We mould plastic parts for other people's products, and I want one of our own in the catalogue: a cordless robotic pool cleaner for private pools. Owners are tired of trailing cables and hoses. It should scrub and vacuum the floor and climb the walls of pools up to 100 m² and 3 m deep, for at least 2 hours on a charge. The owner picks floor, walls or both on the machine itself. Plan for 20,000 a year.

It lives in chlorinated water up to 30 °C and dries in the sun. It has to be sealed to IP68 at 3 m. Dropped in, it should sink by itself and land the right way up. It should hold 1 kg of wet dirt, about 1.5 litres, and catch sand down to 0.2 mm. One person lifts it out, so no more than 8.5 kg dry, but reckon with 200 N on the handle while it's still full, and it should drain by itself. Keep it within 450 x 450 x 300 mm so that it fits a shop shelf and a car boot. Emptying it, and changing whatever wears out from scrubbing, must work at the poolside without tools. It has to charge from the 25.2 V, 2.5 A charger we already pack for a customer, whose two-pin plug fits an M16 panel socket.

I'm aiming at a works cost of 150 euros. We have our own presses and toolroom, but no plastic welding or potting line, and assembly is people with electric screwdrivers. Metal parts come from outside, so keep them few and simple.

---

## What the pool asks for

- **Holding on a wall.** Something must press the cleaner against the tiles, and its weight in water must be small. Dry mass is 7.5 kg, so foam and ballast have to trim it to a few newtons.
- **Energy.** I budget 50 W on average: 40 W into the pump motor (22.2 V x 1.8 A), and the drives at part load. Two hours need 100 Wh.
- **Depth.** 3 m of water gives 0.29 bar, or about 780 N on a sealed cover of 204 x 130 mm.
- **Lifting out.** 200 N on the handle, with the hull still full.

## Choosing the layout

| Question | Chosen | Alternative | Why it loses |
|---|---|---|---|
| Travel | Two tracks, one motor each | Four driven wheels | Needs two more motors and sealed shafts, or a belt on each side anyway |
| Scrubbing | Brush geared to the track wheels | Its own motor | Another shaft exit with two seals, a driver and a lead; the cost aim rules it out |
| Filter place | Behind the motor box | Under it | Basket to 153 mm, box 89 mm, pump and impeller 91 mm: 333 mm, over the 300 allowed |
| Emptying | Basket lifts out of the top | Drawer underneath | The owner would turn over 7.5 kg, and dirt falls out |
| Dry parts | One sealed box | A pod for each motor | Every motor lead would pass through water and two more glands |
| Battery | 12 cells, six in series, two parallel | Six cells | 22.2 V x 2.6 Ah = 58 Wh, 1.2 hours |

The charger's 25.2 V fixes six cells in series.

## One pump that vacuums and presses

Water enters a 160 x 24 mm slot in the floor plate, passes the basket and leaves upward through a 60 mm duct. The whole hull is the suction chamber. Ribs under lid and top cover lap the side walls, so that joint needs no gasket.

The four-bladed impeller has a pitch of 48 mm. At 2,800 rpm that is 2.24 m/s through 2,470 mm², or 330 L/min without slip; I count on 250. At the slot this gives 1.1 m/s. The jet's push is 4.17 kg/s x 1.55 m/s = 6.5 N. The estimated weight in water is 1.5 to 3.3 N, depending on trapped air, so the tracks need a friction coefficient of about 0.5 to hold on a wall, and about 0.9 to climb it at full speed against 2.5 N of drag. That must be tested. If wet tiles give only 0.5, as I reckon for the brush, climbing needs 5.8 / 0.5 = 11.6 N of push. So the controller halves the tracks' speed on a wall, which a tilt sensor on the main board tells it. Drag then falls to a quarter, 0.6 N, and a friction of 3.9 / 6.5 = 0.6 is enough. That is still more than 0.5, so before release the tracks must grip better: their material and tread have to be found by trial on wet tiles; grip and push are to be tested. A harder jet isn't the way: √(11.6 / 6.5) = 1.34 times the flow takes up to 1.34³ = 2.4 times the power, or 96 W, too much for the 35 W motor and for two hours.

The basket has about 540 cm² of 180 micron mesh, fourteen times the slot's area. A silicone flap over its inlet keeps dirt in when the pump stops.

Gaps of 11 mm in the outlet grille, or of 8 to 10 mm between the fins round the duct's intake, would let a child's finger in to the blades. So the grille has four rings with gaps of at most 5 mm, some 28 mm above the blades, and the intake has 30 fins with gaps of at most 4 mm. The slot between the fins and the pump's tower is 6 mm wide and starts 26 mm below the blades. The grille leaves about 1,800 mm² open, where 11 mm gaps would leave 2,100, so the jet's push must be tested with grille and fins in place.

## Tracks, gears and brush

Each wheel has 70 grooves and the axles are 28 track pitches (204 mm) apart. One turn moves the cleaner 510 mm; at 26 rpm that is 13.3 m/min. With 236 mm of brush it sweeps 3.1 m²/min, or 100 m² in 32 minutes before turns and overlaps.

| Axis | Needs | Has |
|---|---|---|
| Track wheel | Weight 3.3 N and drag about 2.5 N, shared by two sides at 81 mm: 0.24 N m. Brush: 0.2 x 4 = 0.8 N m. Together about 1.05 N m | 0.55 N m gearmotor x 4, less gear losses: 2 N m |
| Brush half | If all 10 N of jet and weight rest on the brush: 10 x 0.5 x 0.043 = 0.22 N m for both halves | 0.2 N m each |
| Impeller | Jet alone: 6.5 N x 1.55 m/s / 2 = 5 W, or 0.02 N m; losses in hull, blades and seals to be tested | 0.12 N m, 0.2 peak |

The 15-tooth motor pinion drives a 60-tooth ring on the front wheel; an idler gear takes the same ring's motion to the brush. Tooth force at the motor pinion is 0.55 / 0.01125 = 49 N. It acts 59 mm from the gearhead's face and bends the 8 mm shaft by about 0.1 mm, so the gearhead's bearings must be rated for it. A bush beside the teeth, with 0.24 mm of play all round, stops the shaft at about 0.25 mm.

There is no track tensioner. The wheels are 0.9 mm larger in radius than the loop, which stretches it by 5.7 mm and gives about 12 N. Grooves closed alternately inward and outward keep the track on the wheel.

The brush carries slit rubber rings that hook into a groove. A worn ring peels off with the brush in place.

## Keeping water out without welding or potting

The box closes with sixteen screws over a 3 mm silicone cord, squeezed to 2.3 mm. Depth presses the cover onto its seat, not off it. Each of the three shafts passes two greased lip seals. Two leads and the lamp's enter through M12 glands on O-rings. A relief valve opens outward at 0.3 bar, and its hole serves for leak-testing every box.

Gearmotors, battery, board and pump motor all sit in this box, so their leads stay dry. No cable crosses a moving joint. The leads to switch, charging socket and lamp have service loops and plugs.

## Sinking upright and draining

Two stainless plates, 0.26 kg each, lie on the floor plate. Foam blocks sit high under the top cover and behind the side panels. Small vents let air out of the hoods, the hollow axles and the space behind the lid's keel.

On lifting, most of the water leaves through eight ports of 16 x 10.5 mm behind the rear grilles, and the rest more slowly through small holes in the floor. Suction holds the ports' flaps shut at work.

## Materials and tools for 20,000 a year

Nearly everything is moulded in-house, with 1° of draft on most faces and 0.55° on ribs and bores.

| Pieces | Material | Process and what it asks |
|---|---|---|
| Chassis, floor plate, rear grilles, brush cores | ABS | Moulded; the chassis needs three slides, and its drilled-out sprue becomes a drain |
| Lid, top cover, shoulders, side panels, wheel covers | ASA, for the sun | Moulded, 2 to 2.5 mm walls |
| Motor box and cover | PC-ABS | Moulded, 3.5 mm walls; ribs across the floor carry the pressure |
| Wheels, pinions, idler gears | Acetal | Moulded; they run wet without grease |
| Gear and drive bushes | HDPE | Moulded; an unlike partner for acetal |
| Tracks | TPU | Moulded as closed loops |
| Brush rings, guide blades; rear rollers | TPE | Moulded; extruded and cut |
| Impeller, duct; motor brackets, hinge arms | PP-GF30; PA6-GF30 | Moulded, which avoids bought castings |
| Basket and its lid | PP on polyester mesh | Moulded over die-cut panels |
| Brush shafts, roller rod, ballast; hinge pins; latch spring | Stainless 316 | Cut from bar, turned where needed; headed; coiled |
| Flaps; floats | Silicone; foam | Die-cut; expanded in a mould |

Bought: motors, battery, seals, glands, switch, socket, lamp, sensors and screws.

## Building and opening it

1. Fit grilles, brush, rear roller, ballast and floor plate to the chassis.
2. Fill and close the motor box; add impeller and duct.
3. Set the box in, press in the drive bushes, which line it up with the chassis, then screw it down.
4. Add the basket, then the top cover with its lid.
5. Fit gears, shoulders, panels, wheels, tracks and wheel covers.

For service, four screws at the front and two behind the tracks, which are pushed up a little for the screwdriver, free the top cover and lay the box bare.

## Check against the brief

The model doesn't yet have five changes that I ask for before release: tracks with a better grip, mesh in the drain holes, vents that shut against water, a switch that stops the motors when the lid opens, and a controller that cleans the walls first.

| Target | Verdict |
|---|---|
| 450 x 450 x 300 mm | Met: 393 x 384 x 268 |
| 8.5 kg dry | Met: 7.5 kg by estimate |
| 2 hours | To be tested: 22.2 V x 5.2 Ah / 50 W = 2.3 h on the budget, but 1.6 h if all three motors draw their rated 3.2 A. If the average is above 57 W, the battery must grow |
| 100 m², floor and walls | Floor to be tested: route and time. Walls missed at the friction of 0.5 that I reckon with: 3.3 N of grip against 3.9 N at half speed, with the basket empty. With better tracks, test wall grip and the time it takes with climbs at half speed |
| Modes on the machine | Met: one switch, off and three positions |
| 1 kg, 1.5 L of dirt | Volume met: about 1.8 L above the inlet. 1 kg to be tested: the basket hangs from its lid's six snap hooks |
| 0.2 mm sand | Met at the mesh, 0.18 mm; missed for the small share of water that enters by the 4 and 6 mm vents and drain holes. Before release the drain holes need mesh like the basket's; its seat has to be worked out, as one hole is the drilled sprue and two lie in a curved trough. The vents in hoods and top cover must pass air but shut once water reaches them, as wet mesh would hold the air in; a float valve small enough for them has to be found. Test that air and water still get out, and whether sand enters by the hull's joints |
| IP68 at 3 m | To be tested |
| Chlorinated water at 30 °C, sun | To be tested: at rated load about 24 W stays in the box, so I expect some 50 °C inside. Lithium-ion cells may usually be charged only up to 45 °C, so the pack's protection board must block charging until they cool |
| Sinks upright; drains | To be tested |
| 200 N on the handle | To be tested; if the two side tabs take it all, each screw has 100 N across it |
| Emptying without tools | Lifting the basket out met: one latch. Unsnapping its lid to be tested: six hooks with square catches must each be bent out 0.8 mm by hand, and need a slope if that is too stiff |
| Brush change without tools | To be tested with wet hands. The tracks wear too; whether they come off by hand has to be tried |
| Existing charger | Connection met: M16 two-pin socket for 30 V and 5 A, against 25.2 V and 2.5 A. Full charge to be tested, as the diode behind the socket takes some tenths of a volt |
| 20,000 a year | Not shown: moulded parts suit it, but press hours and assembly time, with 95 screws in each cleaner, have to be worked out |
| 150 euros | Not costed; the geared brush, single box and few metal parts serve it, but parts, moulding and assembly must be priced before release |

Trade-offs, which I accept unless marked as open:

- The trim window is only a few newtons, so trapped air or heavy dirt matters. This stays open: 1 kg of sand adds 9.8 x (1 - 1/2.65) = 6.1 N in water, and a climb at half speed then needs a friction of 10 / 6.5 = 1.5. So the walls must come first, and the buyer has to say how much dirt must still go up them.
- Above about 24 N of pull, one run of the track goes slack.
- The ungasketed hull loses some suction. Its joints of 0.3 to 0.4 mm can also let 0.2 mm sand past the mesh; if tests find any, they need a soft lip.
- Opening the lid doesn't stop the pump; the mode switch is the only stop button. This one is open and can't stay: the fins keep fingers from the impeller, but long hair can still be drawn in between them. Before release, opening the lid must stop all three motors. The places of a sealed reed switch in the top cover and of its magnet on the lid have to be worked out, with a lead that clears the float and the hinge.
- The black ABS grilles resist sun less well than the ASA covers, as does the chassis. That is open: both must pass a weathering test or be moulded in ASA.

design.py (build123d, millimetres) builds the pieces and their assembly, and ends with product, the parts list, where each made piece names the folder of its shop programs. Its other words: bodies: what moves as one, the first standing still; joins: how the copies of a body hold; joints: a tree, each at 0 in the pose drawn; stops: copies that meet at the end of a range; couples: gears, screws, belts and cables; rolls: how it runs on the floor; springs: their two ends; cables: drawn only; order: each copy with the way it comes from, and how far; show: about six seconds of the product at work; along: threaded on before the wire is fixed; limbs: a latch, tab or flap that bends as part of its piece; carries: the load of its use; yearly: how many are made in a year; spec: the ratings, loads, sizes and flows of such a product; drives: what moves each axis; tools: tool points with their payload. Part 1 of 3:

FILE: design.py
"""Cordless pool cleaner. x across, y forward toward the handle, z up."""
import math
from functools import cache

from build123d import *


WALL = 2.5
DRAFT, LEAST_DRAFT = 1, 0.55  # degrees, on moulded faces; the least on ribs, bosses and bores
GAP = 0.3  # between covers
PILOT = {2.9: 2.3, 3.5: 2.8, 4.2: 3.4}  # for tapping screws
CLEAR = {2.9: 3.2, 3: 3.4, 3.5: 3.9, 4.2: 4.6}
BOSS_D = 7.2
WELL_D = 8.4  # room for a screw's head

# Tracks and wheels
AXLE_Y, AXLE_Z = 102, 90
TRACK_X, TRACK_WIDTH = 156, 34
BAND_R, BAND = 80.3, 2.2
WHEEL_R = BAND_R + 0.9  # the loop is 5.7 shorter than its path, and stretches onto the wheels with about 12 N
WHEEL_TEETH, RUN_TEETH, TOOTH_DEPTH, TOOTH_X = 70, 28, 4, (158.5, 187)
WEB_X, RIM_X = 155.5, 189.5  # the wheel's inner and outer face
RIM_R, HUB_R, BUSH_R, STUB_R = 72.8, 18, 15.4, 12.5
BARB_HALF, BARB_DEPTH, BARB_CATCH = 4.5, 7, 0.8  # of a wheel cover
BUSH_X, STUB_X, STUB_BOSS_X = 149.8, 184.3, 170
COVER_R, COVER_FACE_X, PETALS, PETAL_DEPTH = 79, 196.5, 5, 5
REAR_TURN = 3
PANEL_X, PANEL_Z, PANEL_R, PANEL_HALF, PANEL_BAND, FIELD_DEPTH = (172, 194.5), (14.4, 162), 83.5, 60, 7.5, 1.2
BEVEL_Z, BEVEL_HALF, BEVEL_R, BEVEL_DEPTH = 141, 24, 9, 9  # at the top of the panel's field
PANEL_POSTS_Z, PANEL_POST_D, PANEL_FOOT_X, FLOAT_X = (40, 128), 7.8, 151, (WEB_X, 190)
PANEL_SCREWS, PANEL_EAR_X = [(y, AXLE_Z) for y in (-26, 26)], 148  # behind the wheels

# The crown, seen from the side: (radius, heading at the arc's end) from the rear seam forward
SEAM_Y, SEAM_Z, TAIL_Y, TAIL_HEADING = -29, 94, -182, 88
SEAM_GAP, SEAM_KNEE_Z, SEAM_LEAN = 0.4, 226.5, 14  # above its knee the seam leans forward, so that the lid's edge swings clear
CROWN = [(100, 48), (230, 14), (700, 4), (8, -51)]
NOSE_R, LAP = 95, 3.5
COVER_X, SHOULDER_X, SHOULDER_R = 137, 154, 80.5
SHOULDER_SCREWS, SHOULDER_BOSS_X = [(-150, 135), (-72, 152), (72, 152), (150, 135)], 147.5
CREASE = [(73, -0.8, 94.5), (62, 0.9, 92.5), (48, 3.3, 89), (36, 5.2, 85.5), (24, 6.5, 82), (12, 7.1, 78)]  # heading, depth, half width
CREASE_RUN = 1.67  # across, for each mm of depth
POCKET_Y, POCKET_HALF, POCKET_Z = (-73.5, -47), (41, 57.4), 197

# Top cover: y, floor height, half width of the floor, half width and rise of the deck, top of the flank (x, z)
SCOOP = [(-36, 221, 67.5, (57, 3.4), (87, 233)), (34, 233, 57, (46, 5), (76, 253)), (58, 212, 55, (46, 0.3), (69, 267)), (175, 208, 59, (46, 0.3), (73, 263))]
HANDLE = [(-40, 225.6, 0.3), (-5, 236.5, 2), (34, 246.5, 5), (73, 252.5, 7.5), (98, 252, 7.6), (117, 241, 7), (133, 221, 5.5), (146, 194, 4), (157, 163, 3), (166, 131, 2)]  # y, height of the edge, arch
BAR_HALF, HANDLE_TAPER = 76, 2.5
BAR_Y, BAR_Z, BAR_ARCH, BAR_SCREW = (73, 100), (250.5, 256.6), 7.5, (20, 254)
OUTLET_Y, OUTLET_Z, OUTLET_R, OUTLET_TILT, OUTLET_SPOKES = 19, 241, 34, 8, 6
COLLAR_Z = 223.5
KNOB_X, KNOB_Y, DISH_LENGTH, DISH_R, DISH_Z = -103, 62, 20, 15, 233
KNOB_FLAT, SET_SCREW_Z = 1.5, 15.4
PORT_X, PORT_Y, PORT_Z = 103, 43, 244
VENT_D, VENTS = 4, [(119.5, 33), (-100, 92)]  # they let the air out as it sinks
LAMP_X, LAMP_Y, LAMP_Z = 40, 65, 213
LAMP_LEAD, LEAD_CLIPS = 3.5, [(LAMP_X, 112, 192), (56, 97, 136)]  # where forks on the top cover and the motor box hold it away from the pump
HINGE_Y, HINGE_Z, HINGE_X, ARM_WIDTH, ARM_R = -5, 225, 123.5, 8, (26.5, 36.5)
LID_SWING = 124  # past its balance, so that its weight keeps it open
ARM_SCREWS_Y, ARM_FOOT_Z, ARM_FOOT, PIN_D, PIN_X = (-50, -74), 202, 9.5, 5, 130.6
PIN_HEAD = (6.4, 3)  # the chassis's wall keeps the pin in
FORK_X = 5.7  # from the arm's middle
LATCH_HALF, LATCH_TOP, LATCH_REAR, LATCH_FRONT = 57, 226, -45, -31.5
LATCH_Y, LATCH_Z, LATCH_SWING, LATCH_PIN, LATCH_PIN_X = -34.5, 216, 14, (3, 12), 53.3
CATCH_Y, CATCH_Z, CATCH_KNEE_Z, HOOK = -34, 200, 211, 3  # the foot of the top cover's apron, and the hook's reach under it
SPRING_Z, SPRING_Y, POCKET_END_Y = 189.5, (-48.4, -34.4), -39.8
KEEL_Y, KEEL_VENT, KEEL_VENT_AT = SPRING_Y[0] - 1.6, (8, 3), (100, 219.5)
TOP_SCREWS_X, TOP_SCREW_Y, TOP_SCREW_Z = (-117, -40, 40, 117), 152, 144
TAB_SCREW, TAB_X, TAB, TAB_BOSS_X = (37, 169.5), 125.2, (2.4, 16), 137.5

# Chassis
HULL_R, SKIRT_R, SIDE_X, SIDE_LEAN = 79.5, 81.5, 134.2, 0.6
FLOOR_Z, PLATE_Z, DRAIN_AT, DRAIN_D = 24, 12, (0, 10), 6
PLATE_DRAIN_AT, TROUGH_DRAIN_AT = (0, 25), (60, -132.2)
ROOF_VENT_X, HOOD_VENT_ANGLE, STUB_VENT_R = 60, 105, 7.2
GRILLE_X, GRILLE_WIDTH, GRILLE_Z, GRILLE_SLOT_Z, GRILLE_BAR_X, NOTCH_PITCH = 67, 100, (40, 69), (57, 62.5), 38.5, 17.7
GRILLE_BACK_Y, GRILLE_EAR_Y, GRILLE_SCREW, GRILLE_BOSS_D = -156, -163, (42.5, 63.5), 5.8
PORTS_X, PORT_WIDTH, PORTS_Z = (-29.5, -10.5, 10.5, 29.5), 16, (50.5, 61)
BUMPER_Z = 75
INLET_Y, INLET, NECK_Z = -75, (160, 24), 52
PLATE_SCREWS, PLATE_BOSS_Z = [(-118, 62), (-80, 70), (80, 70), (118, 62), (0, -48)], 17.5
BLADE_AT, BLADE_TURN, BLADE_LENGTH = (106, -62), 70, 44
BALLAST, BALLAST_AT = (90, 60, 6), (58, 10)
TOP_FLOAT, TOP_FLOAT_AT, TOP_FLOAT_Z, FLOAT_PEG = (44, 48, 66), (91, 2), 222, (13, 30)
ROLLER_Y, ROLLER_Z, ROLLER_R, ROLLER_X, ROD_D, ROD_CLIP_X = -110, 15, 15, (4, 128.5), 4, 135.2

# Gears and brush
MODULE, RING_TEETH, PINION_TEETH, BACKLASH, FACE, GEAR_X = 1.5, 60, 15, 0.3, 8, 146.7
MESH_R = MODULE * (RING_TEETH + PINION_TEETH) / 2
BRUSH_REACH, BRUSH_Z, BRUSH_R, HOOD_R = 65, 43, 45.5, 48.5  # the soft fins bend on the floor, and have room to wear
PINION_ANGLE = 210
BRUSH_ANGLE = -math.degrees(math.asin((AXLE_Z - BRUSH_Z) / BRUSH_REACH))
IDLER_ANGLE = BRUSH_ANGLE + math.degrees(math.acos((MESH_R**2 + BRUSH_REACH**2 - (MODULE * PINION_TEETH) ** 2) / (2 * MESH_R * BRUSH_REACH)))
SHAFT_D, SHAFT_FLAT, SHAFT_END_X, HUB_X, HUB_D = 8, 3, 130.5, 116.5, 14
MOTOR_PINION_IN, DRIVE_BOSS_X, END_FLOAT = 0.4, 143.8, 1.1  # the motor's pinion runs that far from its bush, and as far from the wheel
BRUSH_X, CORE_LENGTH, CORE_R, BRUSH_ROWS, BRUSH_RINGS = 6, 61, 25, 16, 4
SUPPORT_SCREW, SUPPORT_Z, JOURNAL_D = (10, 86), 21.5, 5
IDLER_X, IDLER_PIN_D = (140, 150.6), 10

# Motor box
BOX_X, BOX_Y, BOX_Z, BOX_WALL, BOX_R, FLANGE = 102, (-38, 92), (31.5, 115), 3.5, 16, 11.5
GROOVE, CORD = (3.9, 2.3), 3
BOX_TOP = BOX_Z[1] + GROOVE[1] + BOX_WALL
BOX_SCREWS = [(x, y) for x in (-80, -40, 0, 40, 80) for y in (BOX_Y[0] - 7.5, BOX_Y[1] + 7.5)] + [(x, y) for x in (-BOX_X - 7.5, BOX_X + 7.5) for y in (-20, 27, 72)]
BOX_EARS = [(x, y) for x in (-119.5, 119.5) for y in (-17, 83)]
SEAL_D, SEAL_WIDTH, SEAL_X = 16, 7, 101.2
SPIGOT_D, DOWEL_D, DOWEL_X = 13, 17, (121, 129.5)  # one core pin forms the bores for bracket, seals and drive bush
FLOOR_RIB, FLOOR_RIBS_X, COVER_RIB = 6.5, range(-42, 43, 14), 12
MOTOR_X, MOTOR_D, MOTOR_LENGTH, MOTOR_PCD = 92, 37, 70, 31
BRACKET_SCREW, BRACKET_Z = (80, 24), 47
BATTERY, BATTERY_Y, PAD = (112, 38, 70), -12.5, (100, 28, 8)
BOARD, BOARD_Y, BOARD_Z, BOARD_SCREW = (130, 72, 1.6), 49.5, 88, (28, 30)
PUMP_D, PUMP_LENGTH, PUMP_PCD, PUMP_SHAFT_D, TOWER_Z = 42, 50, 36, 6, 170
IMPELLER_R, IMPELLER_Z, IMPELLER_PITCH, BLADES = 28.8, (188, 209), 48, 4
DUCT_R, DUCT_Z, DUCT_LEG_R, DUCT_FOOT_Z, DUCT_ANGLES = 30, 187, 41, 134, (90, 210, 330)
GUARD_FINS, GUARD_Z = 30, 167
GLANDS = {"switch": (-76, 74), "charge": (76, 74), "lamp": (36, 74)}
WATER_SENSOR_AT, VALVE_AT, PROBE_AT = (-36, 74), (80, -2), (78, 17)
COVER_HOLES = [*GLANDS.values(), WATER_SENSOR_AT, VALVE_AT]
RING_CORD, SEAL_SEAT = 1.5, (1.95, 1.1)  # the O-rings of the cover's holes, and the width and depth of their seats
PLUGS = {  # on the board
    "battery": (-14, -27), "pump": (13, -27), "left": (-52, -28), "right": (52, -28), "switch": (-52, 22.5), "charge": (52, 22.5), "lamp": (40, 4), "leak": (59, -17), "water": (-34, -9),
}
PLUG_SERIES, POWER_PLUGS = {"VH": (3.96, 16.5), "XH": (2.5, 9.8)}, ("battery", "switch")  # JST: pitch, and height with the plug in; those that are VH

# Basket
BASKET_X, BASKET_Y, BASKET_Z, BASKET_WALL, BASKET_DRAFT, MESH = 122, (-148, -53), (40, 151), 2, 1.5, 0.3
BASKET_MID = sum(BASKET_Y) / 2
GUIDE_PLAY, GUIDE_KNEE_Z, SIDE_GUIDES_Y, FRONT_GUIDE_X = 0.5, 64, (-132, -95), 108
KEY_X, KEY_Y = 126.5, (-79, -63)  # the wrong way round, the basket's keys land high on the rear side guides
FLAP_Z, FLAP_POSTS, FLAP_SEAT, GRIP_X, GRIP_HEIGHT = 62, [(x, -98.5) for x in (-60, 0, 60)], 0.8, 52, 30


def tan(degrees):
    return math.tan(math.radians(degrees))


def polar(radius, degrees, centre=(0, 0)):
    return centre[0] + radius * math.cos(math.radians(degrees)), centre[1] + radius * math.sin(math.radians(degrees))


PINION_AT = polar(MESH_R, PINION_ANGLE, (AXLE_Y, AXLE_Z))
IDLER_AT = polar(MESH_R, IDLER_ANGLE, (AXLE_Y, AXLE_Z))
BRUSH_AT = polar(BRUSH_REACH, BRUSH_ANGLE, (AXLE_Y, AXLE_Z))

SIDES = (-1, 1)
CUT, KEEP = Mode.SUBTRACT, Mode.INTERSECT


# ---------------------------------------------------------------- features
def up(x=0, y=0, z=0):
    return Plane.XY.shift_origin((x, y, 0)).offset(z)


def down(x=0, y=0, z=0):
    return Plane((x, y, z), x_dir=(1, 0, 0), z_dir=(0, 0, -1))


def outward(side, x=0, y=0, z=0):
    """A plane that looks out of the left (-1) or right (1) side, x from the middle."""
    return Plane((side * x, y, z), x_dir=(0, 1, 0), z_dir=(side, 0, 0))


def ahead(x=0, y=0, z=0, way=1):
    return Plane((x, y, z), x_dir=(1, 0, 0), z_dir=(0, way, 0))


def on(planes, shape):
    return [plane.location * shape for plane in planes]


def both(shape):
    """The shape and its mirror image on the other side."""
    return [shape, shape.mirror(Plane.YZ)]


def turned(*outline):
    """A (radius, height) outline, revolved about z."""
    with BuildPart() as feature:
        with BuildSketch(Plane.XZ):
            Polygon(*outline, align=None)
        revolve(axis=Axis.Z)
    return feature.part


def post(d, height, draft=0.0, start=0.0):
    """A round boss or hole of diameter d at start, that narrows toward height."""
    return turned((0, start), (d / 2, start), (d / 2 - abs(height - start) * tan(draft), height), (0, height))


def pilot(screw, depth):
    """The hole for a tapping screw, with its lead-in."""
    r = PILOT[screw] / 2 + 0.05
    return turned((0, -0.5), (screw / 2 + 0.1, -0.5), (screw / 2 + 0.1, 0), (r, 0.6), (r - depth * tan(LEAST_DRAFT), depth), (0, depth))


def slab(x0, x1, y0, y1, z0, z1, r=0.0, draft=0.0):
    """A block with that plan at z0, and corners r, that narrows toward z1."""
    with BuildPart() as feature:
        for z, less in ((z0, 0), (z1, abs(z1 - z0) * tan(draft))):
            with BuildSketch(up((x0 + x1) / 2, (y0 + y1) / 2, z)):
                if r:
                    RectangleRounded(x1 - x0 - 2 * less, y1 - y0 - 2 * less, r - less)
                else:
                    Rectangle(x1 - x0 - 2 * less, y1 - y0 - 2 * less)
        loft(ruled=True)
    return feature.part


def prism(outline, plane, start, end):
    with BuildPart() as feature:
        with BuildSketch(plane.offset(start)):
            Polygon(*outline, align=None)
        extrude(amount=end - start, dir=plane.z_dir)
    return feature.part


def across(outline, x0, x1):
    """A (y, z) outline, extruded along x."""
    return prism(outline, Plane.YZ, x0, x1)


def ruled(*loops, smooth=False):
    """A solid through closed loops of points."""
    return Solid.make_loft([Wire.make_polygon(loop) for loop in loops], ruled=not smooth)


def rib(a, b, z0, z1, root=1.6):
    """A rib from a to b in plan, root thick at z0, with half a degree of draft toward z1."""
    length = math.dist(a, b)
    return Pos(*a) * Rot(0, 0, math.degrees(math.atan2(b[1] - a[1], b[0] - a[0]))) * slab(0, length, -root / 2, root / 2, z0, z1, draft=LEAST_DRAFT)


def flatted(d, flat, z0, z1, draft=0.0):
    """A bore with a flat, toward +x, at that distance from its axis. It has those sizes at z1 and widens toward z0."""
    more = abs(z1 - z0) * tan(draft)
    with BuildPart() as feature:
        add(post(d, z0, -draft, start=z1))
        add(prism([(flat + more, z0), (d, z0), (d, z1), (flat, z1)], Plane.XZ, -d, d), mode=CUT)
    return feature.part


def toothed(teeth, z0, z1):
    """Involute teeth, 20 degrees, the first of them toward +x."""
    pitch = MODULE * teeth / 2
    base, root, tip = pitch * math.cos(math.radians(20)), pitch - 1.25 * MODULE, pitch + 0.95 * MODULE
    involute = lambda r: math.tan(math.acos(min(base / r, 1))) - math.acos(min(base / r, 1))
    half = lambda r: math.degrees((math.pi * MODULE - BACKLASH) / 4 / pitch + involute(pitch) - involute(r))
    foot = max(base, root)
    with BuildPart() as feature:
        with BuildSketch(up(z=z0)):
            with BuildLine():
                for angle in (360 * k / teeth for k in range(teeth)):
                    for way in SIDES:
                        ThreePointArc(*[polar(r, angle + way * half(r)) for r in (foot, (foot + tip) / 2, tip)])
                        if root < foot:
                            Line(*[polar(r, angle + way * half(foot)) for r in (root, foot)])
                    Line(polar(tip, angle - half(tip)), polar(tip, angle + half(tip)))
                    Line(polar(root, angle + half(foot)), polar(root, angle + 360 / teeth - half(foot)))
            make_face()
        extrude(amount=z1 - z0)
    return feature.part


# ---------------------------------------------------------------- the skin
def arc_point(centre, radius, heading):
    return polar(radius, 90 + heading, centre)


def crown_arcs():
    """(centre, radius, first heading, last heading) of each arc; a straight slope leads to the nose."""
    arcs, point, heading = [], (TAIL_Y, SEAM_Z), TAIL_HEADING
    for radius, end in CROWN:
        arcs.append((polar(radius, heading - 90, point), radius, heading, end))
        point, heading = arc_point(arcs[-1][0], radius, end), end
    z = SEAM_Z + NOSE_R * (math.cos(math.radians(heading)) - math.cos(math.radians(TAIL_HEADING)))
    return arcs + [(polar(NOSE_R, heading - 90, (point[0] + (z - point[1]) / tan(heading), z)), NOSE_R, heading, -TAIL_HEADING)]


def on_crown(heading, inset=0.0):
    centre, radius = next(arc[:2] for arc in crown_arcs() if heading >= arc[3])
    return arc_point(centre, radius - inset, heading)


@cache
def crown(inset, half=COVER_X):
    """The body under the crown, that much inside the skin."""
    arcs = [[arc_point(centre, radius - inset, h) for h in (first, (first + last) / 2, last)] for centre, radius, first, last in crown_arcs()]
    tail, nose = arcs[0][0], arcs[-1][-1]
    with BuildPart() as body:
        with BuildSketch(Plane.YZ):
            with BuildLine():
                for points in arcs:
                    ThreePointArc(*points)
                Line(arcs[-2][-1], arcs[-1][0])
                Polyline(nose, (nose[0], SEAM_Z - 10 - inset), (tail[0], SEAM_Z - 10 - inset), tail)
            make_face()
        extrude(amount=half, both=True)
    return body.part


def hollow_of_lid(inset):
    """The sunk middle of the lid, between its two creases."""
    loops = []
    for heading, depth, half in CREASE:
        floor = half - depth * CREASE_RUN + inset * 0.28
        low, high = on_crown(heading, depth + inset), on_crown(heading, -4)
        top = floor + (depth + inset + 4) * CREASE_RUN
        loops.append([(-floor, *low), (floor, *low), (top, *high), (-top, *high)])
    return ruled(*loops, smooth=True)


def finger_pocket(inset):
    """It narrows to the rear; at its front the latch lies between parallel walls."""
    loops = []
    for z, less in ((POCKET_Z - inset, 4.9), (232, -6)):
        rear, half = POCKET_Y[0] + 1.6 * less - inset, POCKET_HALF[0] - 0.4 * less + 0.7 * inset
        wide, knee = POCKET_HALF[1] + inset + (z - POCKET_Z) * tan(0.6), POCKET_Y[1] - 0.4 * inset - (z - POCKET_Z) * tan(DRAFT)
        right = [(half, rear, z), (wide, knee, z), (wide, 0, z)]
        loops.append(right + [(-x, y, z) for x, y, z in reversed(right)])
    return ruled(*loops)


def lid_body(inset, half=COVER_X):
    return crown(inset, half).cut(hollow_of_lid(inset)).cut(finger_pocket(inset))


def behind_seam(side):
    """All that lies behind the lid's front edge (-1), or behind the top cover's rear edge (1)."""
    y = SEAM_Y + side * SEAM_GAP / 2
    return across([(-200, SEAM_Z), (y, SEAM_Z), (y, SEAM_KNEE_Z), (y + 30 * tan(SEAM_LEAN), SEAM_KNEE_Z + 30), (-200, SEAM_KNEE_Z + 30)], -200, 200)


def lap_ribs(headings, *spans):
    """They hang from the skin just inside the chassis's side walls, and shut that joint against the pump's suction"""
    loops = []
    for heading in headings:
        root, tip = on_crown(heading, 1.5), on_crown(heading, WALL + LAP)
        outer = [side_x(z) - WALL - GAP for _, z in (root, tip)]
        loops.append([(outer[0], *root), (outer[0] - 1.9, *root), (outer[1] - 1.2, *tip), (outer[1], *tip)])
    return [copy for span in spans for copy in both(ruled(*loops) & slab(120, 145, *span, 260, SEAM_Z, draft=LEAST_DRAFT))]


def spring_peg(end):
    """On the lid (0) or on the latch (1)"""
    return ahead(0, SPRING_Y[end], SPRING_Z, 1 - 2 * end).location * turned((0, -1), (2.6, -1), (2.6, 0), (2.2, 3), (0, 3))


def keel_vents(reach):
    """Two slots just under the skin let out the air behind the lid's keel"""
    (wide, high), (x, z) = KEEL_VENT, KEEL_VENT_AT
    return both(ahead(x, KEEL_Y, z).location * slab(-wide / 2, wide / 2, -high / 2, high / 2, -1.6, reach, r=1))


def make_lid():
    bosses = [(side * HINGE_X, y, ARM_FOOT_Z) for side in SIDES for y in ARM_SCREWS_Y]
    ribs_x, cheek_x = (HINGE_X - ARM_WIDTH / 2 - 3, side_x(230) - WALL - 1.6), LATCH_PIN_X + LATCH_PIN[1] - 1.1
    with BuildPart() as lid:
        add(lid_body(0))
        add(lid_body(WALL, COVER_X + 1), mode=CUT)
        add(behind_seam(-1), mode=KEEP)
        # the pocket's floor stops the latch both ways; cheeks hold its pins
        add(slab(-POCKET_HALF[1], POCKET_HALF[1], POCKET_END_Y, 0, POCKET_Z - 5, POCKET_Z), mode=CUT)
        add(both(rib((cheek_x, LATCH_Y - 4.8), (cheek_x, LATCH_Y + 4.8), 224, LATCH_Z - 4.5, 2.3) & lid_body(1)))
        add(on([outward(side, LATCH_HALF, LATCH_Y, LATCH_Z) for side in SIDES], post(LATCH_PIN[0] - 0.05, 9)), mode=CUT)
        # a keel takes the latch's pull out to the bosses of the arms, each of which lies between two deep ribs
        add([(up(*at).location * post(BOSS_D, 25, -DRAFT)) & crown(1) for at in bosses])
        keel = [(60, POCKET_Z - 12), (ribs_x[0], ARM_FOOT_Z - 5), (ribs_x[0], 230)]
        beam = rib((-HINGE_X, KEEL_Y), (HINGE_X, KEEL_Y), 226, POCKET_Z - 13, 2.3) & prism(keel + [(-x, z) for x, z in reversed(keel)], Plane.XZ, 40, 60)
        add([beam & lid_body(1), rib((-48, KEEL_Y), (48, KEEL_Y), POCKET_Z - 1, POCKET_Z - 12, 3.3), spring_peg(0)])
        add(keel_vents(WALL), mode=CUT)
        side_view = across([(SEAM_Y - 9, 232), (SEAM_Y - 9, ARM_FOOT_Z - 6), (-80, ARM_FOOT_Z - 9), (-145, 167), (-145, 232)], 0, COVER_X)
        for x in ribs_x:
            add(both(rib((x, SEAM_Y), (x, -150), 230, 165, 2.3) & side_view & crown(1)))
        add([copy for y in ARM_SCREWS_Y for copy in both(rib((ribs_x[0] - 0.4, y), (ribs_x[1] + 0.4, y), 226, ARM_FOOT_Z + 0.5, 2.1) & crown(1))])
        add(lap_ribs((76, 69, 62, 55, 48, 43, 38, 33, 28, 23, 18, 14, 13), (-190, SEAM_Y - 1.5)))
        add([(up(*at).location * pilot(3.5, 20)) & crown(2) for at in bosses], mode=CUT)
    return lid.part


def scoop(inset):
    """The deck round the outlet, and the hollow for the hand under the handle."""
    loops = []
    for (y, z, half, (deck_half, rise), (top_x, top_z)), shift in zip(SCOOP, (0, -0.25, -0.35, 0)):
        run = (top_x - half) / (top_z - z)
        y, z, wide = y + shift * inset, z - inset, half + inset * (math.hypot(1, run) - run)
        right = [(deck_half, y, z + rise), (wide, y, z), (wide + run * (top_z - z), y, top_z), (wide + run * (top_z - z) + 2, y, 290)]
        loops.append(right + [(-x, y, z) for x, y, z in reversed(right)])
    return ruled(*loops)


@cache
def handle_hump(inset):
    """Arches across between two side views, from which its flanks fall away."""
    steps = [sum(math.dist(a[:2], b[:2]) for a, b in zip(HANDLE, HANDLE[1 : k + 1])) for k in range(len(HANDLE))]

    def side_view(side):
        points = []
        for k, (y, edge, arch) in enumerate(HANDLE):
            before, after = HANDLE[max(k - 1, 0)], HANDLE[min(k + 1, len(HANDLE) - 1)]
            y, z = arc_point((y, edge + arch * (not side)), -inset, math.degrees(math.atan2(after[1] - before[1], after[0] - before[0])))
            points.append(Vector(side * (BAR_HALF - 0.65 * inset - (y - BAR_Y[0]) * tan(HANDLE_TAPER)), y, z))
        base = Wire.make_polygon([points[-1], *[(p.X, p.Y, SEAM_Z + 10) for p in (points[-1], points[0])], points[0]], close=False)
        return Wire([Edge.make_spline(points, parameters=steps), *base.edges()])

    with BuildPart() as hump:
        add(Solid.make_loft([side_view(side) for side in (-1, 0, 1)]))
        add(both(Solid.extrude(Face(side_view(1)), (30, 0, -60))))
    return hump.part


def arch(z, y0, y1, rise=DRAFT):
    """All that lies under an arch like the handle's, z high at y0."""
    with BuildPart() as room:
        with BuildSketch(Plane.XZ.offset(-y0)):
            with BuildLine():
                ThreePointArc((-BAR_HALF, z - BAR_ARCH), (0, z), (BAR_HALF, z - BAR_ARCH))
                Polyline((BAR_HALF, z - BAR_ARCH), (BAR_HALF, 190), (-BAR_HALF, 190), (-BAR_HALF, z - BAR_ARCH))
            make_face()
        extrude(amount=y1 - y0, dir=(0, 1, tan(rise)))
    return room.part


def deck(lift=0.0):
    """The sloping plane of the deck, at the outlet's axis."""
    (y0, z0, _, (_, rise0), _), (y1, z1, _, (_, rise1), _) = SCOOP[:2]
    slope = (z1 + rise1 - z0 - rise0) / (y1 - y0)
    return Plane((0, OUTLET_Y, z0 + rise0 + slope * (OUTLET_Y - y0) + lift), x_dir=(1, 0, 0), z_dir=(0, -slope, 1))


def dish(inset):
    """The oval hollow of the mode knob."""
    r = DISH_R + inset
    return slab(KNOB_X - r, KNOB_X + r, KNOB_Y - DISH_LENGTH - r - 0.5, KNOB_Y + r + 0.5, DISH_Z - inset, 262, r=r - 0.5, draft=-4)


@cache
def top_body(inset, half=COVER_X):
    """The top cover as one solid, that much inside the skin. Only the skin itself has the handle's bar."""
    with BuildPart() as hollow:
        add(scoop(inset))
        if not inset:
            channel = arch(BAR_Z[1], BAR_Y[0] + WALL, BAR_Y[1] + 2).cut(arch(BAR_Z[0] + 2.6, BAR_Y[0], BAR_Y[1] + 3, -0.6))
            add(slab(-75, 75, *BAR_Y, 235, 295).cut(arch(BAR_Z[0], BAR_Y[0] - 1, BAR_Y[1] + 2)).cut(channel), mode=CUT)
    with BuildPart() as collar:
        add(Pos(0, OUTLET_Y) * post(2 * (OUTLET_R + 1.3 - inset), 250, DRAFT, start=205))
        split(bisect_by=deck(0.4 - inset), keep=Keep.BOTTOM)
    with BuildPart() as body:
        add(crown(inset, half + 20))
        add(handle_hump(inset))
        add(hollow.part, mode=CUT)
        add(collar.part)
        add(Pos(PORT_X, PORT_Y) * post(33 - 2 * inset, PORT_Z - inset, 8, start=234))
        add(dish(inset), mode=CUT)
        add(slab(-half, half, SEAM_Y - inset, 200, SEAM_Z - inset, 300), mode=KEEP)
    return body.part


def cover_well(wall):
    return post(WELL_D + 2 * wall, 205, -DRAFT, start=TOP_SCREW_Z + WALL * (1 - wall / 2))


def lead_clip(at, root_z):
    """A fork on that level, which pinches the lamp's lead"""
    x, y, z = at
    way = math.copysign(1, z - root_z)
    return rib((x - 5, y), (x + 5, y), root_z, z + 4 * way, 2).cut(slab(x - LAMP_LEAD / 2 + 0.05, x + LAMP_LEAD / 2 - 0.05, y - 2, y + 2, z - 2.5 * way, z + 5 * way, draft=-LEAST_DRAFT))


def apron(less=0.0):
    """The wall in front of the latch. Its lower part leans back: it turns the hook aside as the lid shuts, and its foot is the catch"""
    y, half = SEAM_Y + SEAM_GAP / 2 + less, LATCH_HALF
    return ruled(*[[(-x, a, z), (x, a, z), (x, b, z), (-x, b, z)] for z, x, a, b in (
        (CATCH_Z, half - 0.3, CATCH_Y + less, CATCH_Y + 3), (CATCH_KNEE_Z, half - 0.15, y - 0.2, SEAM_Y + 2.5), (LATCH_TOP - 1.5, half, y - 0.05, SEAM_Y + 2.7))])


def float_peg():
    """A tube onto which a float is pushed, up to four ribs"""
    r, end, shoulder = FLOAT_PEG[0] / 2, TOP_FLOAT_Z - FLOAT_PEG[1], TOP_FLOAT_Z
    with BuildPart() as peg:
        add(turned((r - 1.5, end), (r - 0.7, end), (r - 0.27, end + 2), (r + 0.2, 240), (r - 2, 240)))
        add([rib(polar(r - 1, a), polar(r + 5, a), 240, shoulder, 1.8) for a in range(45, 360, 90)])
    return Pos(*TOP_FLOAT_AT) * peg.part & top_body(1)


def make_top_cover():
    rear, (bar_x, bar_z), (tab_y, tab_z) = SEAM_Y + SEAM_GAP / 2, BAR_SCREW, TAB_SCREW
    plan = lambda x, half, y0, y1, z: [(x - half, y0, z), (x + half, y0, z), (x + half, y1, z), (x - half, y1, z)]
    cheek = lambda x: ruled(plan(x, 0.55, rear + 2.2, HINGE_Y + 6, HINGE_Z - 7.5), plan(x, 1.15, rear + 2.1, HINGE_Y + 7, HINGE_Z - 6), plan(x, 1.38, rear + 1.8, 26, 241))
    with BuildPart() as cover:
        add(top_body(0))
        add(top_body(WALL, COVER_X + 1), mode=CUT)
        add(behind_seam(1), mode=CUT)
        # outlet: a short throat for the grille's barbs
        throat = Pos(0, OUTLET_Y) * post(2 * DUCT_R + 7.4, 250, -DRAFT, start=COLLAR_Z)
        add(throat.split(deck(-1), Keep.BOTTOM))
        add(Pos(0, OUTLET_Y) * post(2 * DUCT_R + 2.5, 255, -0.6, start=COLLAR_Z - 1), mode=CUT)
        # seats of switch, charging socket and status lamp
        add(Pos(LAMP_X, LAMP_Y) * turned((0, LAMP_Z - 5), (6, LAMP_Z - 5), (6.15, LAMP_Z - 2), (6, LAMP_Z), (0, LAMP_Z)))
        add([Pos(KNOB_X, KNOB_Y) * post(10.2, 240, start=225), Pos(PORT_X, PORT_Y) * post(16.2, 250, start=235), Pos(LAMP_X, LAMP_Y) * post(8.2, 220, start=200)], mode=CUT)
        add([up(*at, 235).location * post(VENT_D, 20, -DRAFT, start=-10) for at in VENTS], mode=CUT)
        add([apron(), lead_clip(LEAD_CLIPS[0], 209), *both(float_peg())])
        # a rib along the rear edge, and the forks of the lid's hinge
        add(both(rib((LATCH_HALF - 2, rear + 2), (HINGE_X - FORK_X, rear + 2), 234, CATCH_KNEE_Z - 8, 2.3) & top_body(1)))
        add([copy for side in SIDES for copy in both(cheek(HINGE_X + side * FORK_X) & crown(1))])
        add(on([outward(side, HINGE_X - 9, HINGE_Y, HINGE_Z) for side in SIDES], post(PIN_D + 0.2, 17)), mode=CUT)
        add(lap_ribs((14, 12, 10, 8, 6, 4, -14, -32, -51, -51.01, -57, -63, -69, -76), (rear + 1.5, tab_y - 6), (tab_y + 6, 195)))
        # tabs with bosses against the chassis's side walls, wells for the front screws, and bosses for the handle's trim
        tab = slab(TAB_X - TAB[0] / 2, TAB_X + TAB[0] / 2, tab_y - TAB[1] / 2, tab_y + TAB[1] / 2, tab_z - 7, 243, draft=-LEAST_DRAFT)
        boss_end = side_x(tab_z - BOSS_D / 2) - WALL
        add(both(tab & crown(1)) + both(outward(1, 0, *TAB_SCREW).location * post(BOSS_D + 0.3, boss_end, DRAFT, start=TAB_X)))
        add(both(outward(-1, -boss_end, *TAB_SCREW).location * pilot(3.5, 10)), mode=CUT)
        wells = [up(x, TOP_SCREW_Y) for x in TOP_SCREWS_X]
        add([well & top_body(1) for well in on(wells, cover_well(2))])
        add(on(wells, cover_well(0)) + on(wells, post(CLEAR[3.5], TOP_SCREW_Z + 4, start=TOP_SCREW_Z - 1)), mode=CUT)
        for side in SIDES:
            add(ahead(side * bar_x, BAR_Y[1], bar_z, -1).location * slab(-2.9, 2.9, -2.4, 3.4, 0, BAR_Y[1] - BAR_Y[0] - 1, draft=-LEAST_DRAFT))
            add(ahead(side * bar_x, BAR_Y[1], bar_z, -1).location * pilot(2.9, 22), mode=CUT)
    return cover.part


TRIM_FRONT = BAR_Y[1] + 2.4
TRIM_SIDE = [(BAR_Y[0], 262), (TRIM_FRONT, 262), (TRIM_FRONT, 248.5), (116, 241), (129, 225), (BAR_Y[1], 222), (84, 226), (78, 238), (BAR_Y[0], 244)]


def make_handle_trim():
    """The blue lining of the handle: grip, front and two cheeks."""
    with BuildPart() as trim:
        add(scoop(-0.2))
        add(across(TRIM_SIDE, -80, 80), mode=KEEP)
        add(arch(BAR_Z[1] + 1.3, 70, 140, 0), mode=KEEP)
        add(scoop(-2.4) & arch(BAR_Z[0] - 2.4, 72, 140), mode=CUT)
        add(slab(-80, 80, 70, BAR_Y[1], 235, 270).cut(arch(BAR_Z[0] - 0.2, 72, 140)), mode=CUT)
        ridges = [(x, BAR_Z[0] - 2.3 - BAR_ARCH * (x / BAR_HALF) ** 2) for x in range(-48, 49, 6)]
        add([ruled(*[[(x - 1.6, y, z + 0.6 + lift), (x + 1.6, y, z + 0.6 + lift), (x, y, z - 1.3 + 1.6 * lift)] for y, lift in ((BAR_Y[0], 0), (BAR_Y[1], 0.5))]) for x, z in ridges])
        add(on([ahead(side * BAR_SCREW[0], BAR_Y[1] - 1, BAR_SCREW[1]) for side in SIDES], post(CLEAR[2.9], 5)), mode=CUT)
    return trim.part


def shoulder_body(inset):
    """Rules from the crown's edge down to the loop of the track."""
    corner, slope = CROWN[2][1], CROWN[3][1]
    rear = [88, 74, 60, 48, 39, 30, 21, 14, 11.5, 9, 6.5, corner]
    loops = []
    for x, less in ((COVER_X + GAP - inset, inset - 1), (140.5 - 0.8 * inset, inset - 0.5), (SHOULDER_X - inset, None)):
        place = lambda h: on_crown(h, less or 0)
        top, foot = place(slope), place(slope - 0.01)
        front = [tuple(a + (b - a) * k / 5 for a, b in zip(top, foot)) for k in range(6)] + [place(h) for h in (-63, -76, -TAIL_HEADING)]
        runs = [[place(h) for h in rear], [place(h) for h in (corner, (corner + slope) / 2, slope)], front]
        if less is None:
            spine = lambda y: (max(-AXLE_Y, min(AXLE_Y, y)), AXLE_Z)
            way = lambda y, z: math.degrees(math.atan2(z - AXLE_Z, y - spine(y)[0]))
            runs = [[polar(SHOULDER_R - 0.85 * inset + 4 * math.sin(math.radians(way(*p))) ** 4, way(*p), spine(p[0])) for p in run] for run in runs]
        runs[0].insert(0, (runs[0][0][0] - 0.1, SEAM_Z - 8 - inset))
        runs[2].append((runs[2][-1][0] + 0.1, SEAM_Z - 8 - inset))
        loops.append((x, runs))
    spacing = [[0, *[sum(map(math.dist, run[:k], run[1 : k + 1])) for k in range(1, len(run))]] for run in loops[0][1]]
    wires = []
    for x, runs in loops:
        edges = [Edge.make_spline([Vector(x, *p) for p in run], parameters=steps) for run, steps in zip(runs, spacing)]
        wires.append(Wire(edges + [Edge.make_line((x, *runs[2][-1]), (x, *runs[0][0]))]))
    return Solid.make_loft(wires, ruled=True)


def shoulder_well(inset):
    return post(WELL_D + 2 * inset, SHOULDER_X - 1 + 1.2 * (WALL - inset), -3, start=SHOULDER_BOSS_X + WALL - inset)


def track_skid():
    """It holds the track's top run up in its arch"""
    top = AXLE_Z + CROWN_CENTRE[1] + CROWN_R + BAND_R - TOOTH_DEPTH - 0.4
    upper = [(-26, top - 2.2), (-16, top - 0.1), (16, top - 0.1), (26, top - 2.2)]
    outline = lambda x, less: [(x, y - math.copysign(less, y), z - less) for y, z in upper] + [(x, y - math.copysign(less, y), z - 2 + less) for y, z in reversed(upper)]
    return ruled(outline(SHOULDER_X - 2, 0), outline(SHOULDER_X + 13, 0.17))


def make_right_shoulder():
    wells = [outward(1, 0, y, z) for y, z in SHOULDER_SCREWS]
    with BuildPart() as shoulder:
        add(shoulder_body(0))
        add(shoulder_body(WALL), mode=CUT)
        add(slab(130, 160, -200, 200, SEAM_Z, 260), mode=KEEP)
        with BuildSketch(outward(1, 145, 0, AXLE_Z)):  # round the gears
            SlotCenterToCenter(2 * AXLE_Y, 104)
        extrude(amount=15, mode=CUT)
        # screw wells behind the wheels, and a way to the top cover's screw behind the track
        add(on(wells, shoulder_well(WALL)) + [track_skid()])
        add(on(wells, shoulder_well(0)) + on(wells, post(CLEAR[3.5], 152, start=145)), mode=CUT)
        add(outward(1, 0, *TAB_SCREW).location * post(WELL_D - 0.9, SHOULDER_X + 1, -2, start=SHOULDER_X - 5), mode=CUT)
    return shoulder.part


def make_left_shoulder():
    with BuildPart() as shoulder:
        add(make_right_shoulder().mirror(Plane.YZ))
    return shoulder.part


def panel_waist(inset):
    """The room of the two wheels."""
    r, face = PANEL_R + inset, PANEL_X[1] - 0.7 * inset
    return on([outward(1, 0, y, AXLE_Z) for y in (-AXLE_Y, AXLE_Y)], turned((0, 140), (r - 0.5, 140), (r + 0.3, face - 1.5), (r + 6.3, face + 1.5), (0, PANEL_X[1] + 1.5)))


def panel_body(inset):
    """A waisted plate with a raised band along each wheel; the field between them ends in a bevel with round corners."""
    (x0, x1), (z0, z1), half = PANEL_X, PANEL_Z, PANEL_HALF
    face, floor = x1 - inset, x1 - inset - FIELD_DEPTH
    axles = [outward(1, 0, y, AXLE_Z) for y in (-AXLE_Y, AXLE_Y)]
    side_view = lambda x, less: [(x, -half + less, z0 + less), (x, half - less, z0 + less), (x, half - less, z1 - less), (x, -half + less, z1 - less)]
    with BuildPart() as field:
        add(slab(floor - BEVEL_DEPTH, x1 + 2, -half - 1, half + 1, AXLE_Z, z1 + 1))
        add(outward(1).location * slab(-BEVEL_HALF, BEVEL_HALF, 0, BEVEL_Z, floor, floor - BEVEL_DEPTH, r=BEVEL_R, draft=-68), mode=CUT)
        add(slab(floor, x1 + 2, -half - 1, half + 1, 0, z1 + 1))
        add(on(axles, post(2 * (PANEL_R + PANEL_BAND - 1.4 * inset), x1 - 14, -30, start=x1 + 3)), mode=CUT)
    with BuildPart() as body:
        add(ruled(side_view(x0 - inset, inset), side_view(face, inset + 0.5)))
        add(field.part, mode=CUT)
        add(panel_waist(inset), mode=CUT)
    return body.part


def panel_legs(foot=PANEL_EAR_X):
    """The strip across the waist, from which two legs and their ears are cut."""
    return outward(1, 0, 0, AXLE_Z).location * slab(-32, 32, -7, 7, PANEL_X[0] + 1, foot, draft=DRAFT)


def make_side_panel():
    feet = [outward(1, PANEL_FOOT_X, 0, z) for z in PANEL_POSTS_Z]
    reach = PANEL_X[1] - FIELD_DEPTH - 2 - PANEL_FOOT_X
    ears = [outward(1, PANEL_EAR_X, *at) for at in PANEL_SCREWS]
    with BuildPart() as panel:
        add(panel_body(0))
        add(panel_body(2), mode=CUT)
        # two posts stand in sockets of the chassis; two ears are screwed to it from outside
        add(on(feet, post(PANEL_POST_D, reach + 0.5, -LEAST_DRAFT)))
        add(on(feet, post(5.4, reach, LEAST_DRAFT)), mode=CUT)
        for outer, inner in zip(panel_waist(2), panel_waist(0)):
            add((panel_legs() & outer).cut(inner & slab(PANEL_EAR_X + WALL, 200, -40, 40, 0, 200)))
        add(on(ears, post(CLEAR[3.5], 4, start=-1)), mode=CUT)
    return panel.part


def petal(z, inset):
    """The outline of one petal of a wheel cover, pointing along +x."""
    tip, end, wide = 13 + 2.3 * inset, 67 - 0.75 * inset, 21.5 - inset
    with BuildSketch(up(z=z)) as outline:
        with BuildLine():
            for way in SIDES:
                ThreePointArc((tip, way * 1.2), (tip * 0.55 + 23, way * wide * 0.7), (53 - 0.3 * inset, way * wide))
                ThreePointArc((53 - 0.3 * inset, way * wide), (end - 6.5, way * wide * 0.9), (end - 2, way * wide * 0.66))
            ThreePointArc((end - 2, -wide * 0.66), (end, 0), (end - 2, wide * 0.66))
            ThreePointArc((tip, -1.2), (tip - 0.6, 0), (tip, 1.2))
        make_face()
    return outline.sketch.face()


def cover_body(inset):
    """A wheel cover as one solid; z = 0 at the wheel's outer face."""
    face, turns = COVER_FACE_X - RIM_X - inset, [Plane.XY.rotated((0, 0, 360 * k / PETALS)) for k in range(PETALS)]
    with BuildPart() as body:
        with BuildSketch(Plane.XZ):
            with BuildLine():
                Polyline((68, face), (0, face), (0, 0.5 - inset), (COVER_R - inset, 0.5 - inset), (COVER_R - inset - 0.1, 1.8 - 0.5 * inset))
                ThreePointArc((COVER_R - inset - 0.1, 1.8 - 0.5 * inset), (COVER_R - 4.2 - 0.55 * inset, face - 1.6 + 0.15 * inset), (68, face))
            make_face()
        revolve(axis=Axis.Z)
        add(on(turns, Solid.make_loft([petal(face - PETAL_DEPTH, 5.5 - 0.4 * inset).outer_wire(), petal(face + 0.3, -0.3 - 0.4 * inset).outer_wire()], ruled=True)), mode=CUT)
        if not inset:
            groove = ruled([(44, -0.6, face - 1.2), (61, -2.8, face - 3), (61, 2.8, face - 3), (44, 0.6, face - 1.2)], [(30, -0.9, face + 0.1), (64, -6, face + 0.1), (64, 6, face + 0.1), (30, 0.9, face + 0.1)])
        else:
            groove = ruled([(43, -1, face - 1.2), (62, -3.4, face - 3), (62, 3.4, face - 3), (43, 1, face - 1.2)], [(36, -1.1, face + 0.1), (65, -6.4, face + 0.1), (65, 6.4, face + 0.1), (36, 1.1, face + 0.1)])
        add(on(turns, Rot(0, 0, 180 / PETALS) * groove), mode=CUT)
    return body.part


SKIRT_OUT, SKIRT_END = RIM_R, -BARB_DEPTH - 3.5


def make_wheel_cover():
    tip, ledge = RIM_R + 0.25 + BARB_CATCH, -BARB_DEPTH - 0.1
    with BuildPart() as cover:
        add(cover_body(0))
        add(cover_body(2), mode=CUT)
        # skirt with four square barbs that snap into the wheel's channels
        add(turned((SKIRT_OUT - 1.8, 5), (SKIRT_OUT - 1.5, SKIRT_END), (SKIRT_OUT - 0.1, SKIRT_END), (SKIRT_OUT + 0.1, 4.6)))
        barb = turned((SKIRT_OUT - 1, SKIRT_END), (SKIRT_OUT - 0.3, SKIRT_END), (tip, ledge - 0.6), (tip, ledge), (SKIRT_OUT - 1, ledge))
        foot = turned((SKIRT_OUT - 1, 0), (COVER_R - 2.5, 0), (COVER_R - 2.5, 0.5), (COVER_R - 1.5, 0.5), (COVER_R - 1.5, 2), (SKIRT_OUT - 1, 4.8))
        add([Rot(0, 0, a) * (ring & slab(60, 90, -BARB_HALF, BARB_HALF, 7, SKIRT_END - 1, draft=2)) for a in range(0, 360, 90) for ring in (barb, foot)])
    return cover.part


CROWN_TURN = 360 / WHEEL_TEETH  # the top run leaves each wheel one tooth early
CROWN_R = AXLE_Y / math.sin(math.radians(CROWN_TURN))
CROWN_CENTRE = (0, -AXLE_Y / tan(CROWN_TURN))


def track_teeth():
    """Place and outward direction of each inner tooth, from the middle of the bottom run."""
    half = [((2 * AXLE_Y * k / RUN_TEETH, -BAND_R), -90) for k in range(RUN_TEETH // 2)]
    half += [(polar(BAND_R, a, (AXLE_Y, 0)), a) for a in (-90 + CROWN_TURN * k for k in range(WHEEL_TEETH // 2 - 1))]
    top = RUN_TEETH // 2 + 1
    half += [(polar(CROWN_R + BAND_R, a, CROWN_CENTRE), a) for a in (90 - CROWN_TURN * (1 - k / top) for k in range(top + 1))]
    return half + [((-x, y), 180 - a) for (x, y), a in reversed(half[1:-1])]


def track_loop(r, z0, z1):
    """It has that radius at the inner edge, and narrows outward by the least draft, as the wheels do."""
    with BuildPart() as loop:
        for z in (z0, z1):
            radius = r - z * tan(LEAST_DRAFT)
            with BuildSketch(up(z=z)):
                with BuildLine():
                    end = polar(radius, 90 - CROWN_TURN, (AXLE_Y, 0))
                    for way in SIDES:
                        ThreePointArc((way * AXLE_Y, -radius), (way * (AXLE_Y + radius), 0), (way * end[0], end[1]))
                    ThreePointArc(end, polar(CROWN_R + radius, 90, CROWN_CENTRE), (-end[0], end[1]))
                    Line((-AXLE_Y, -radius), (AXLE_Y, -radius))
                make_face()
        loft(ruled=True)
    return loop.part


def make_track():
    """z = 0 at the inner edge, the origin midway between the axles."""
    places = [Pos(*at) * Rot(0, 0, angle) for at, angle in track_teeth()]
    high, edges = AXLE_Z - BAND_R, [(z, z * tan(0.6)) for z in (0, TRACK_WIDTH)]
    ends = [(x - TRACK_X, (x - TOOTH_X[0]) * tan(0.6)) for x in TOOTH_X]
    with BuildPart() as cleat:
        add(ruled(*[[(1 - less, less - 3.15, z), (high - less, less - 1.45, z), (high - less, 1.45 - less, z), (1 - less, 3.15 - less, z)] for z, less in edges]))
        fillet(cleat.edges().group_by(Axis.Z)[-1].sort_by(Axis.X)[-1], 5)
    tooth = ruled(*[[(0.8 - more, -1.6 - more, z), (0.8 - more, 1.6 + more, z), (-TOOTH_DEPTH - more, 0.95 + more, z), (-TOOTH_DEPTH - more, -0.95 - more, z)] for z, more in ends])
    with BuildPart() as track:
        add(track_loop(BAND_R + BAND, 0, TRACK_WIDTH))
        add(track_loop(BAND_R, -1, TRACK_WIDTH + 1), mode=CUT)
        add([place * cleat.part for place in places[::2]])
        add([place * tooth for place in places])
    return track.part


def latch_scoop():
    """The room for the fingers, under the latch's top. Its round corners hold the pivot."""
    rear, wall, knee = LATCH_REAR - 2, LATCH_FRONT - 2.4, CATCH_KNEE_Z + 1
    room = across([(rear, POCKET_Z + 2.1), (CATCH_Y - 3, POCKET_Z + 2.4), (wall, knee), (wall, LATCH_TOP - 5.6), (wall - 2, LATCH_TOP - 3.6), (rear, LATCH_TOP - 3.4)], -60, 60)
    return room & slab(2.4 - LATCH_HALF, LATCH_HALF - 2.4, -80, wall + 0.3, 190, 230, r=10)


def make_latch():
    """The blue scoop on the lid: one pull under its top draws the hook back and lifts the lid."""
    hook, under, tail = CATCH_Y + HOOK, CATCH_Z - GAP, SPRING_Y[1]
    side_view = [(LATCH_REAR, LATCH_TOP - 0.15), (LATCH_FRONT, LATCH_TOP), (LATCH_FRONT, CATCH_KNEE_Z + 1), (CATCH_Y - 0.6, under + 0.05), (hook, under), (hook, POCKET_Z + 0.1), (tail + 2.4, POCKET_Z - 0.1), (POCKET_END_Y - 3, POCKET_Z), (LATCH_REAR, LATCH_TOP - 4)]
    with BuildPart() as latch:
        add(across(side_view, -60, 60))
        add(ahead(0, hook, 0, -1).location * slab(-LATCH_HALF, LATCH_HALF, 0, 240, 0, 20, draft=0.6), mode=KEEP)
        fillet([edge for edge in latch.edges() if edge.center().Z > LATCH_TOP - 1 and edge.center().Y < LATCH_FRONT - 1], 2.2)
        add(latch_scoop(), mode=CUT)
        # the tail with the spring's peg, and the pivot's holes
        add([ahead(0, tail + 2.4, 0, -1).location * slab(-8, 8, SPRING_Z - 4, POCKET_Z + 1.5, 0, 2.4, r=1, draft=DRAFT), spring_peg(1)])
        add(on([outward(side, LATCH_PIN_X - 0.5, LATCH_Y, LATCH_Z) for side in SIDES], post(LATCH_PIN[0] + 0.2, 7)), mode=CUT)
    return latch.part

OUTLET_TOP = Plane((0, 0, OUTLET_Z), x_dir=(1, 0, 0), z_dir=(0, -tan(OUTLET_TILT), 1))


def make_outlet_grille():
    bore, foot = DUCT_R - 0.6, COLLAR_Z - 3
    seat = Plane(deck(0.4).origin - (0, OUTLET_Y, 0), x_dir=(1, 0, 0), z_dir=deck().z_dir)
    with BuildPart() as bars:
        for r in (3.4, 10, 16.7, 23.4):  # gaps of 5 at most keep a child's fingers out
            add(turned((r - 0.6, 228), (r + 0.6, 228), (r + 1.2, 250), (r - 1.2, 250)))
        add([Rot(0, 0, a) * slab(3, bore + 1, -1.15, 1.15, 250, 228, draft=DRAFT) for a in range(30, 360, 360 // OUTLET_SPOKES)])
        split(bisect_by=OUTLET_TOP.offset(-4.5))
    with BuildPart() as rim:
        add(turned((bore + 1, 222), (OUTLET_R + 0.5, 222), (OUTLET_R - 1.5, 252), (bore + 1, 252)))
        split(bisect_by=seat)
    with BuildPart() as grille:
        # sleeve with two tongues; their barbs snap under the cover's throat, and let go at a pull of about 30 N
        add(turned((bore - 0.5, 252), (bore + 0.2, foot), (bore + 1.3, foot), (bore + 1.68, foot + 1), (bore + 1.95, 252)))
        add(turned((bore + 1, foot), (bore + 1.45, foot), (bore + 2.5, COLLAR_Z - 1.4), (bore + 2.5, COLLAR_Z - 1), (bore + 2.5 - 1.5 * tan(35), COLLAR_Z + 0.5), (bore + 1, COLLAR_Z + 0.5)) & slab(-40, 40, -6.7, 6.7, foot, COLLAR_Z + 1))
        add([slab(-40, 40, side * 6.7 - 0.8, side * 6.7 + 0.8, foot - 1, foot + 13, draft=DRAFT) for side in SIDES], mode=CUT)
        add([rim.part, bars.part])
        split(bisect_by=OUTLET_TOP, keep=Keep.BOTTOM)
        chamfer(grille.faces().filter_by(OUTLET_TOP).sort_by(Axis(OUTLET_TOP.origin, OUTLET_TOP.z_dir))[-1].outer_wire().edges(), 1.5)
    return grille.part


def under_lever():
    return slab(-28, 0, -8.7, 8.7, 0, 12.8, r=2)


def knob_hollows():
    """Under the skirt, round the hub and under the lever."""
    return [post(20.4, 12.1, 2), slab(-8, 8, -6.6, 6.6, 11.5, 17.2, r=5, draft=2), slab(-26.2, -12.4, -6.9, 6.9, 12, 17.2, r=4, draft=4)]


def knob_blank():
    """As moulded; z = 0 on the floor of its dish."""
    with BuildPart() as knob:
        add([post(24, 13.6, 2, start=1), slab(-28, 10.5, -8.7, 8.7, 12.8, 19, r=6, draft=4)])
        fillet(knob.edges().group_by(Axis.Z)[-1], 1.2)
        add(post(24.1, 12.8, -DRAFT, start=1) & under_lever())
        add(knob_hollows(), mode=CUT)
        add([post(9.2, 18, -DRAFT, start=8), slab(-2.9, 2.9, 0, 7.4, 11, 18, draft=-DRAFT)])  # hub for a 6 mm shaft with a flat
        add(Rot(0, 0, 90) * flatted(6.06, KNOB_FLAT + 0.03, 7, 17, LEAST_DRAFT), mode=CUT)
    return knob.part


def make_knob():
    with BuildPart() as knob:
        add(knob_blank())
        add(ahead(0, 1, SET_SCREW_Z).location * post(3, 9), mode=CUT)  # M3, for the set screw on the shaft's flat
    return knob.part


def make_port_cap():
    """z = 0 on the socket's flange."""
    with BuildPart() as cap:
        add(turned((10.2, 0), (12.6, 0), (12.2, 16.5), (10.8, 18), (0, 18), (0, 16), (9.9, 16), (10.05, 4.2), (9.5, 3.1), (9.5, 2.4), (10.15, 1)))
        add([Rot(0, 0, a) * slab(11, 13.6, -1.5, 1.5, 0, 15.5, r=1, draft=1) for a in range(0, 360, 30)])
        add(Rot(0, 0, 60) * slab(11, 22, -5, 5, 0, 2.2, r=3, draft=3))  # a tab to peel it off by
    return cap.part


GRILLE_HALF, GRILLE_BACK = GRILLE_WIDTH / 2 - GAP, ahead(0, GRILLE_BACK_Y, sum(GRILLE_Z) / 2, -1).location


def rear_curve(less):
    return outward(1, -60, -AXLE_Y, AXLE_Z).location * post(2 * (HULL_R - less), 120)


def grille_hollow():
    return GRILLE_BACK * slab(2 - GRILLE_HALF, GRILLE_HALF - 2, -16, 16, -1, 30, draft=2) & rear_curve(2.5)


def grille_corners(wall=0.0):
    """The two sunk corners, in which the screws sit; with a wall, what lies round them."""
    return both(ahead(0, GRILLE_EAR_Y - 2 + wall, 0, -1).location * slab(GRILLE_BAR_X - wall, 60, GRILLE_SLOT_Z[0] + wall, 80, 0, 25, draft=-DRAFT))


def make_rear_grille():
    """x = 0 in its middle."""
    low, high = GRILLE_SLOT_Z
    blank = GRILLE_BACK * slab(-GRILLE_HALF, GRILLE_HALF, -14.1, 14.1, 0, 30, draft=2) & rear_curve(0.3)
    with BuildPart() as grille:
        add(blank.cut(grille_hollow()))
        add([corner & blank for corner in grille_corners(2)])
        clamp = ahead(0, GRILLE_BACK_Y - FLAP_SEAT, high + 2.2, -1).location * slab(1.5 - GRILLE_BAR_X, GRILLE_BAR_X - 1.5, -0.65, 0.65, 0, 24, draft=-LEAST_DRAFT)  # pinches the flap's upper edge
        add(clamp & rear_curve(1.3))
        add(grille_corners() + [ahead(0, GRILLE_EAR_Y - 2, 0, -1).location * slab(-40, 40, low + 0.2, high - 0.2, 0, 25, draft=-DRAFT)], mode=CUT)
        notch = [(-3.4, low + 1), (3.4, low + 1), (3.2, 51.5), (2, 51), (1.1, 45.5), (-1.1, 45.5), (-2, 51), (-3.2, 51.5)]
        add([Pos(k * NOTCH_PITCH, 0) * prism(notch, Plane.XZ, 160, 190) for k in range(-2, 3)], mode=CUT)
        add(slab(-35, 35, -190, -170, 66, 67.2).cut(rear_curve(1.2)), mode=CUT)
        add(on([ahead(side * GRILLE_SCREW[0], GRILLE_EAR_Y + 1, GRILLE_SCREW[1], -1) for side in SIDES], post(CLEAR[2.9], 4)), mode=CUT)
    return grille.part


# ---------------------------------------------------------------- chassis and floor
def side_x(z):
    return SIDE_X + (z - PLATE_Z) * tan(SIDE_LEAN)


def between_sides(less):
    return prism([(-side_x(0) + less, 0), (side_x(0) - less, 0), (side_x(270) - less, 270), (-side_x(270) + less, 270)], Plane.XZ, -220, 220)
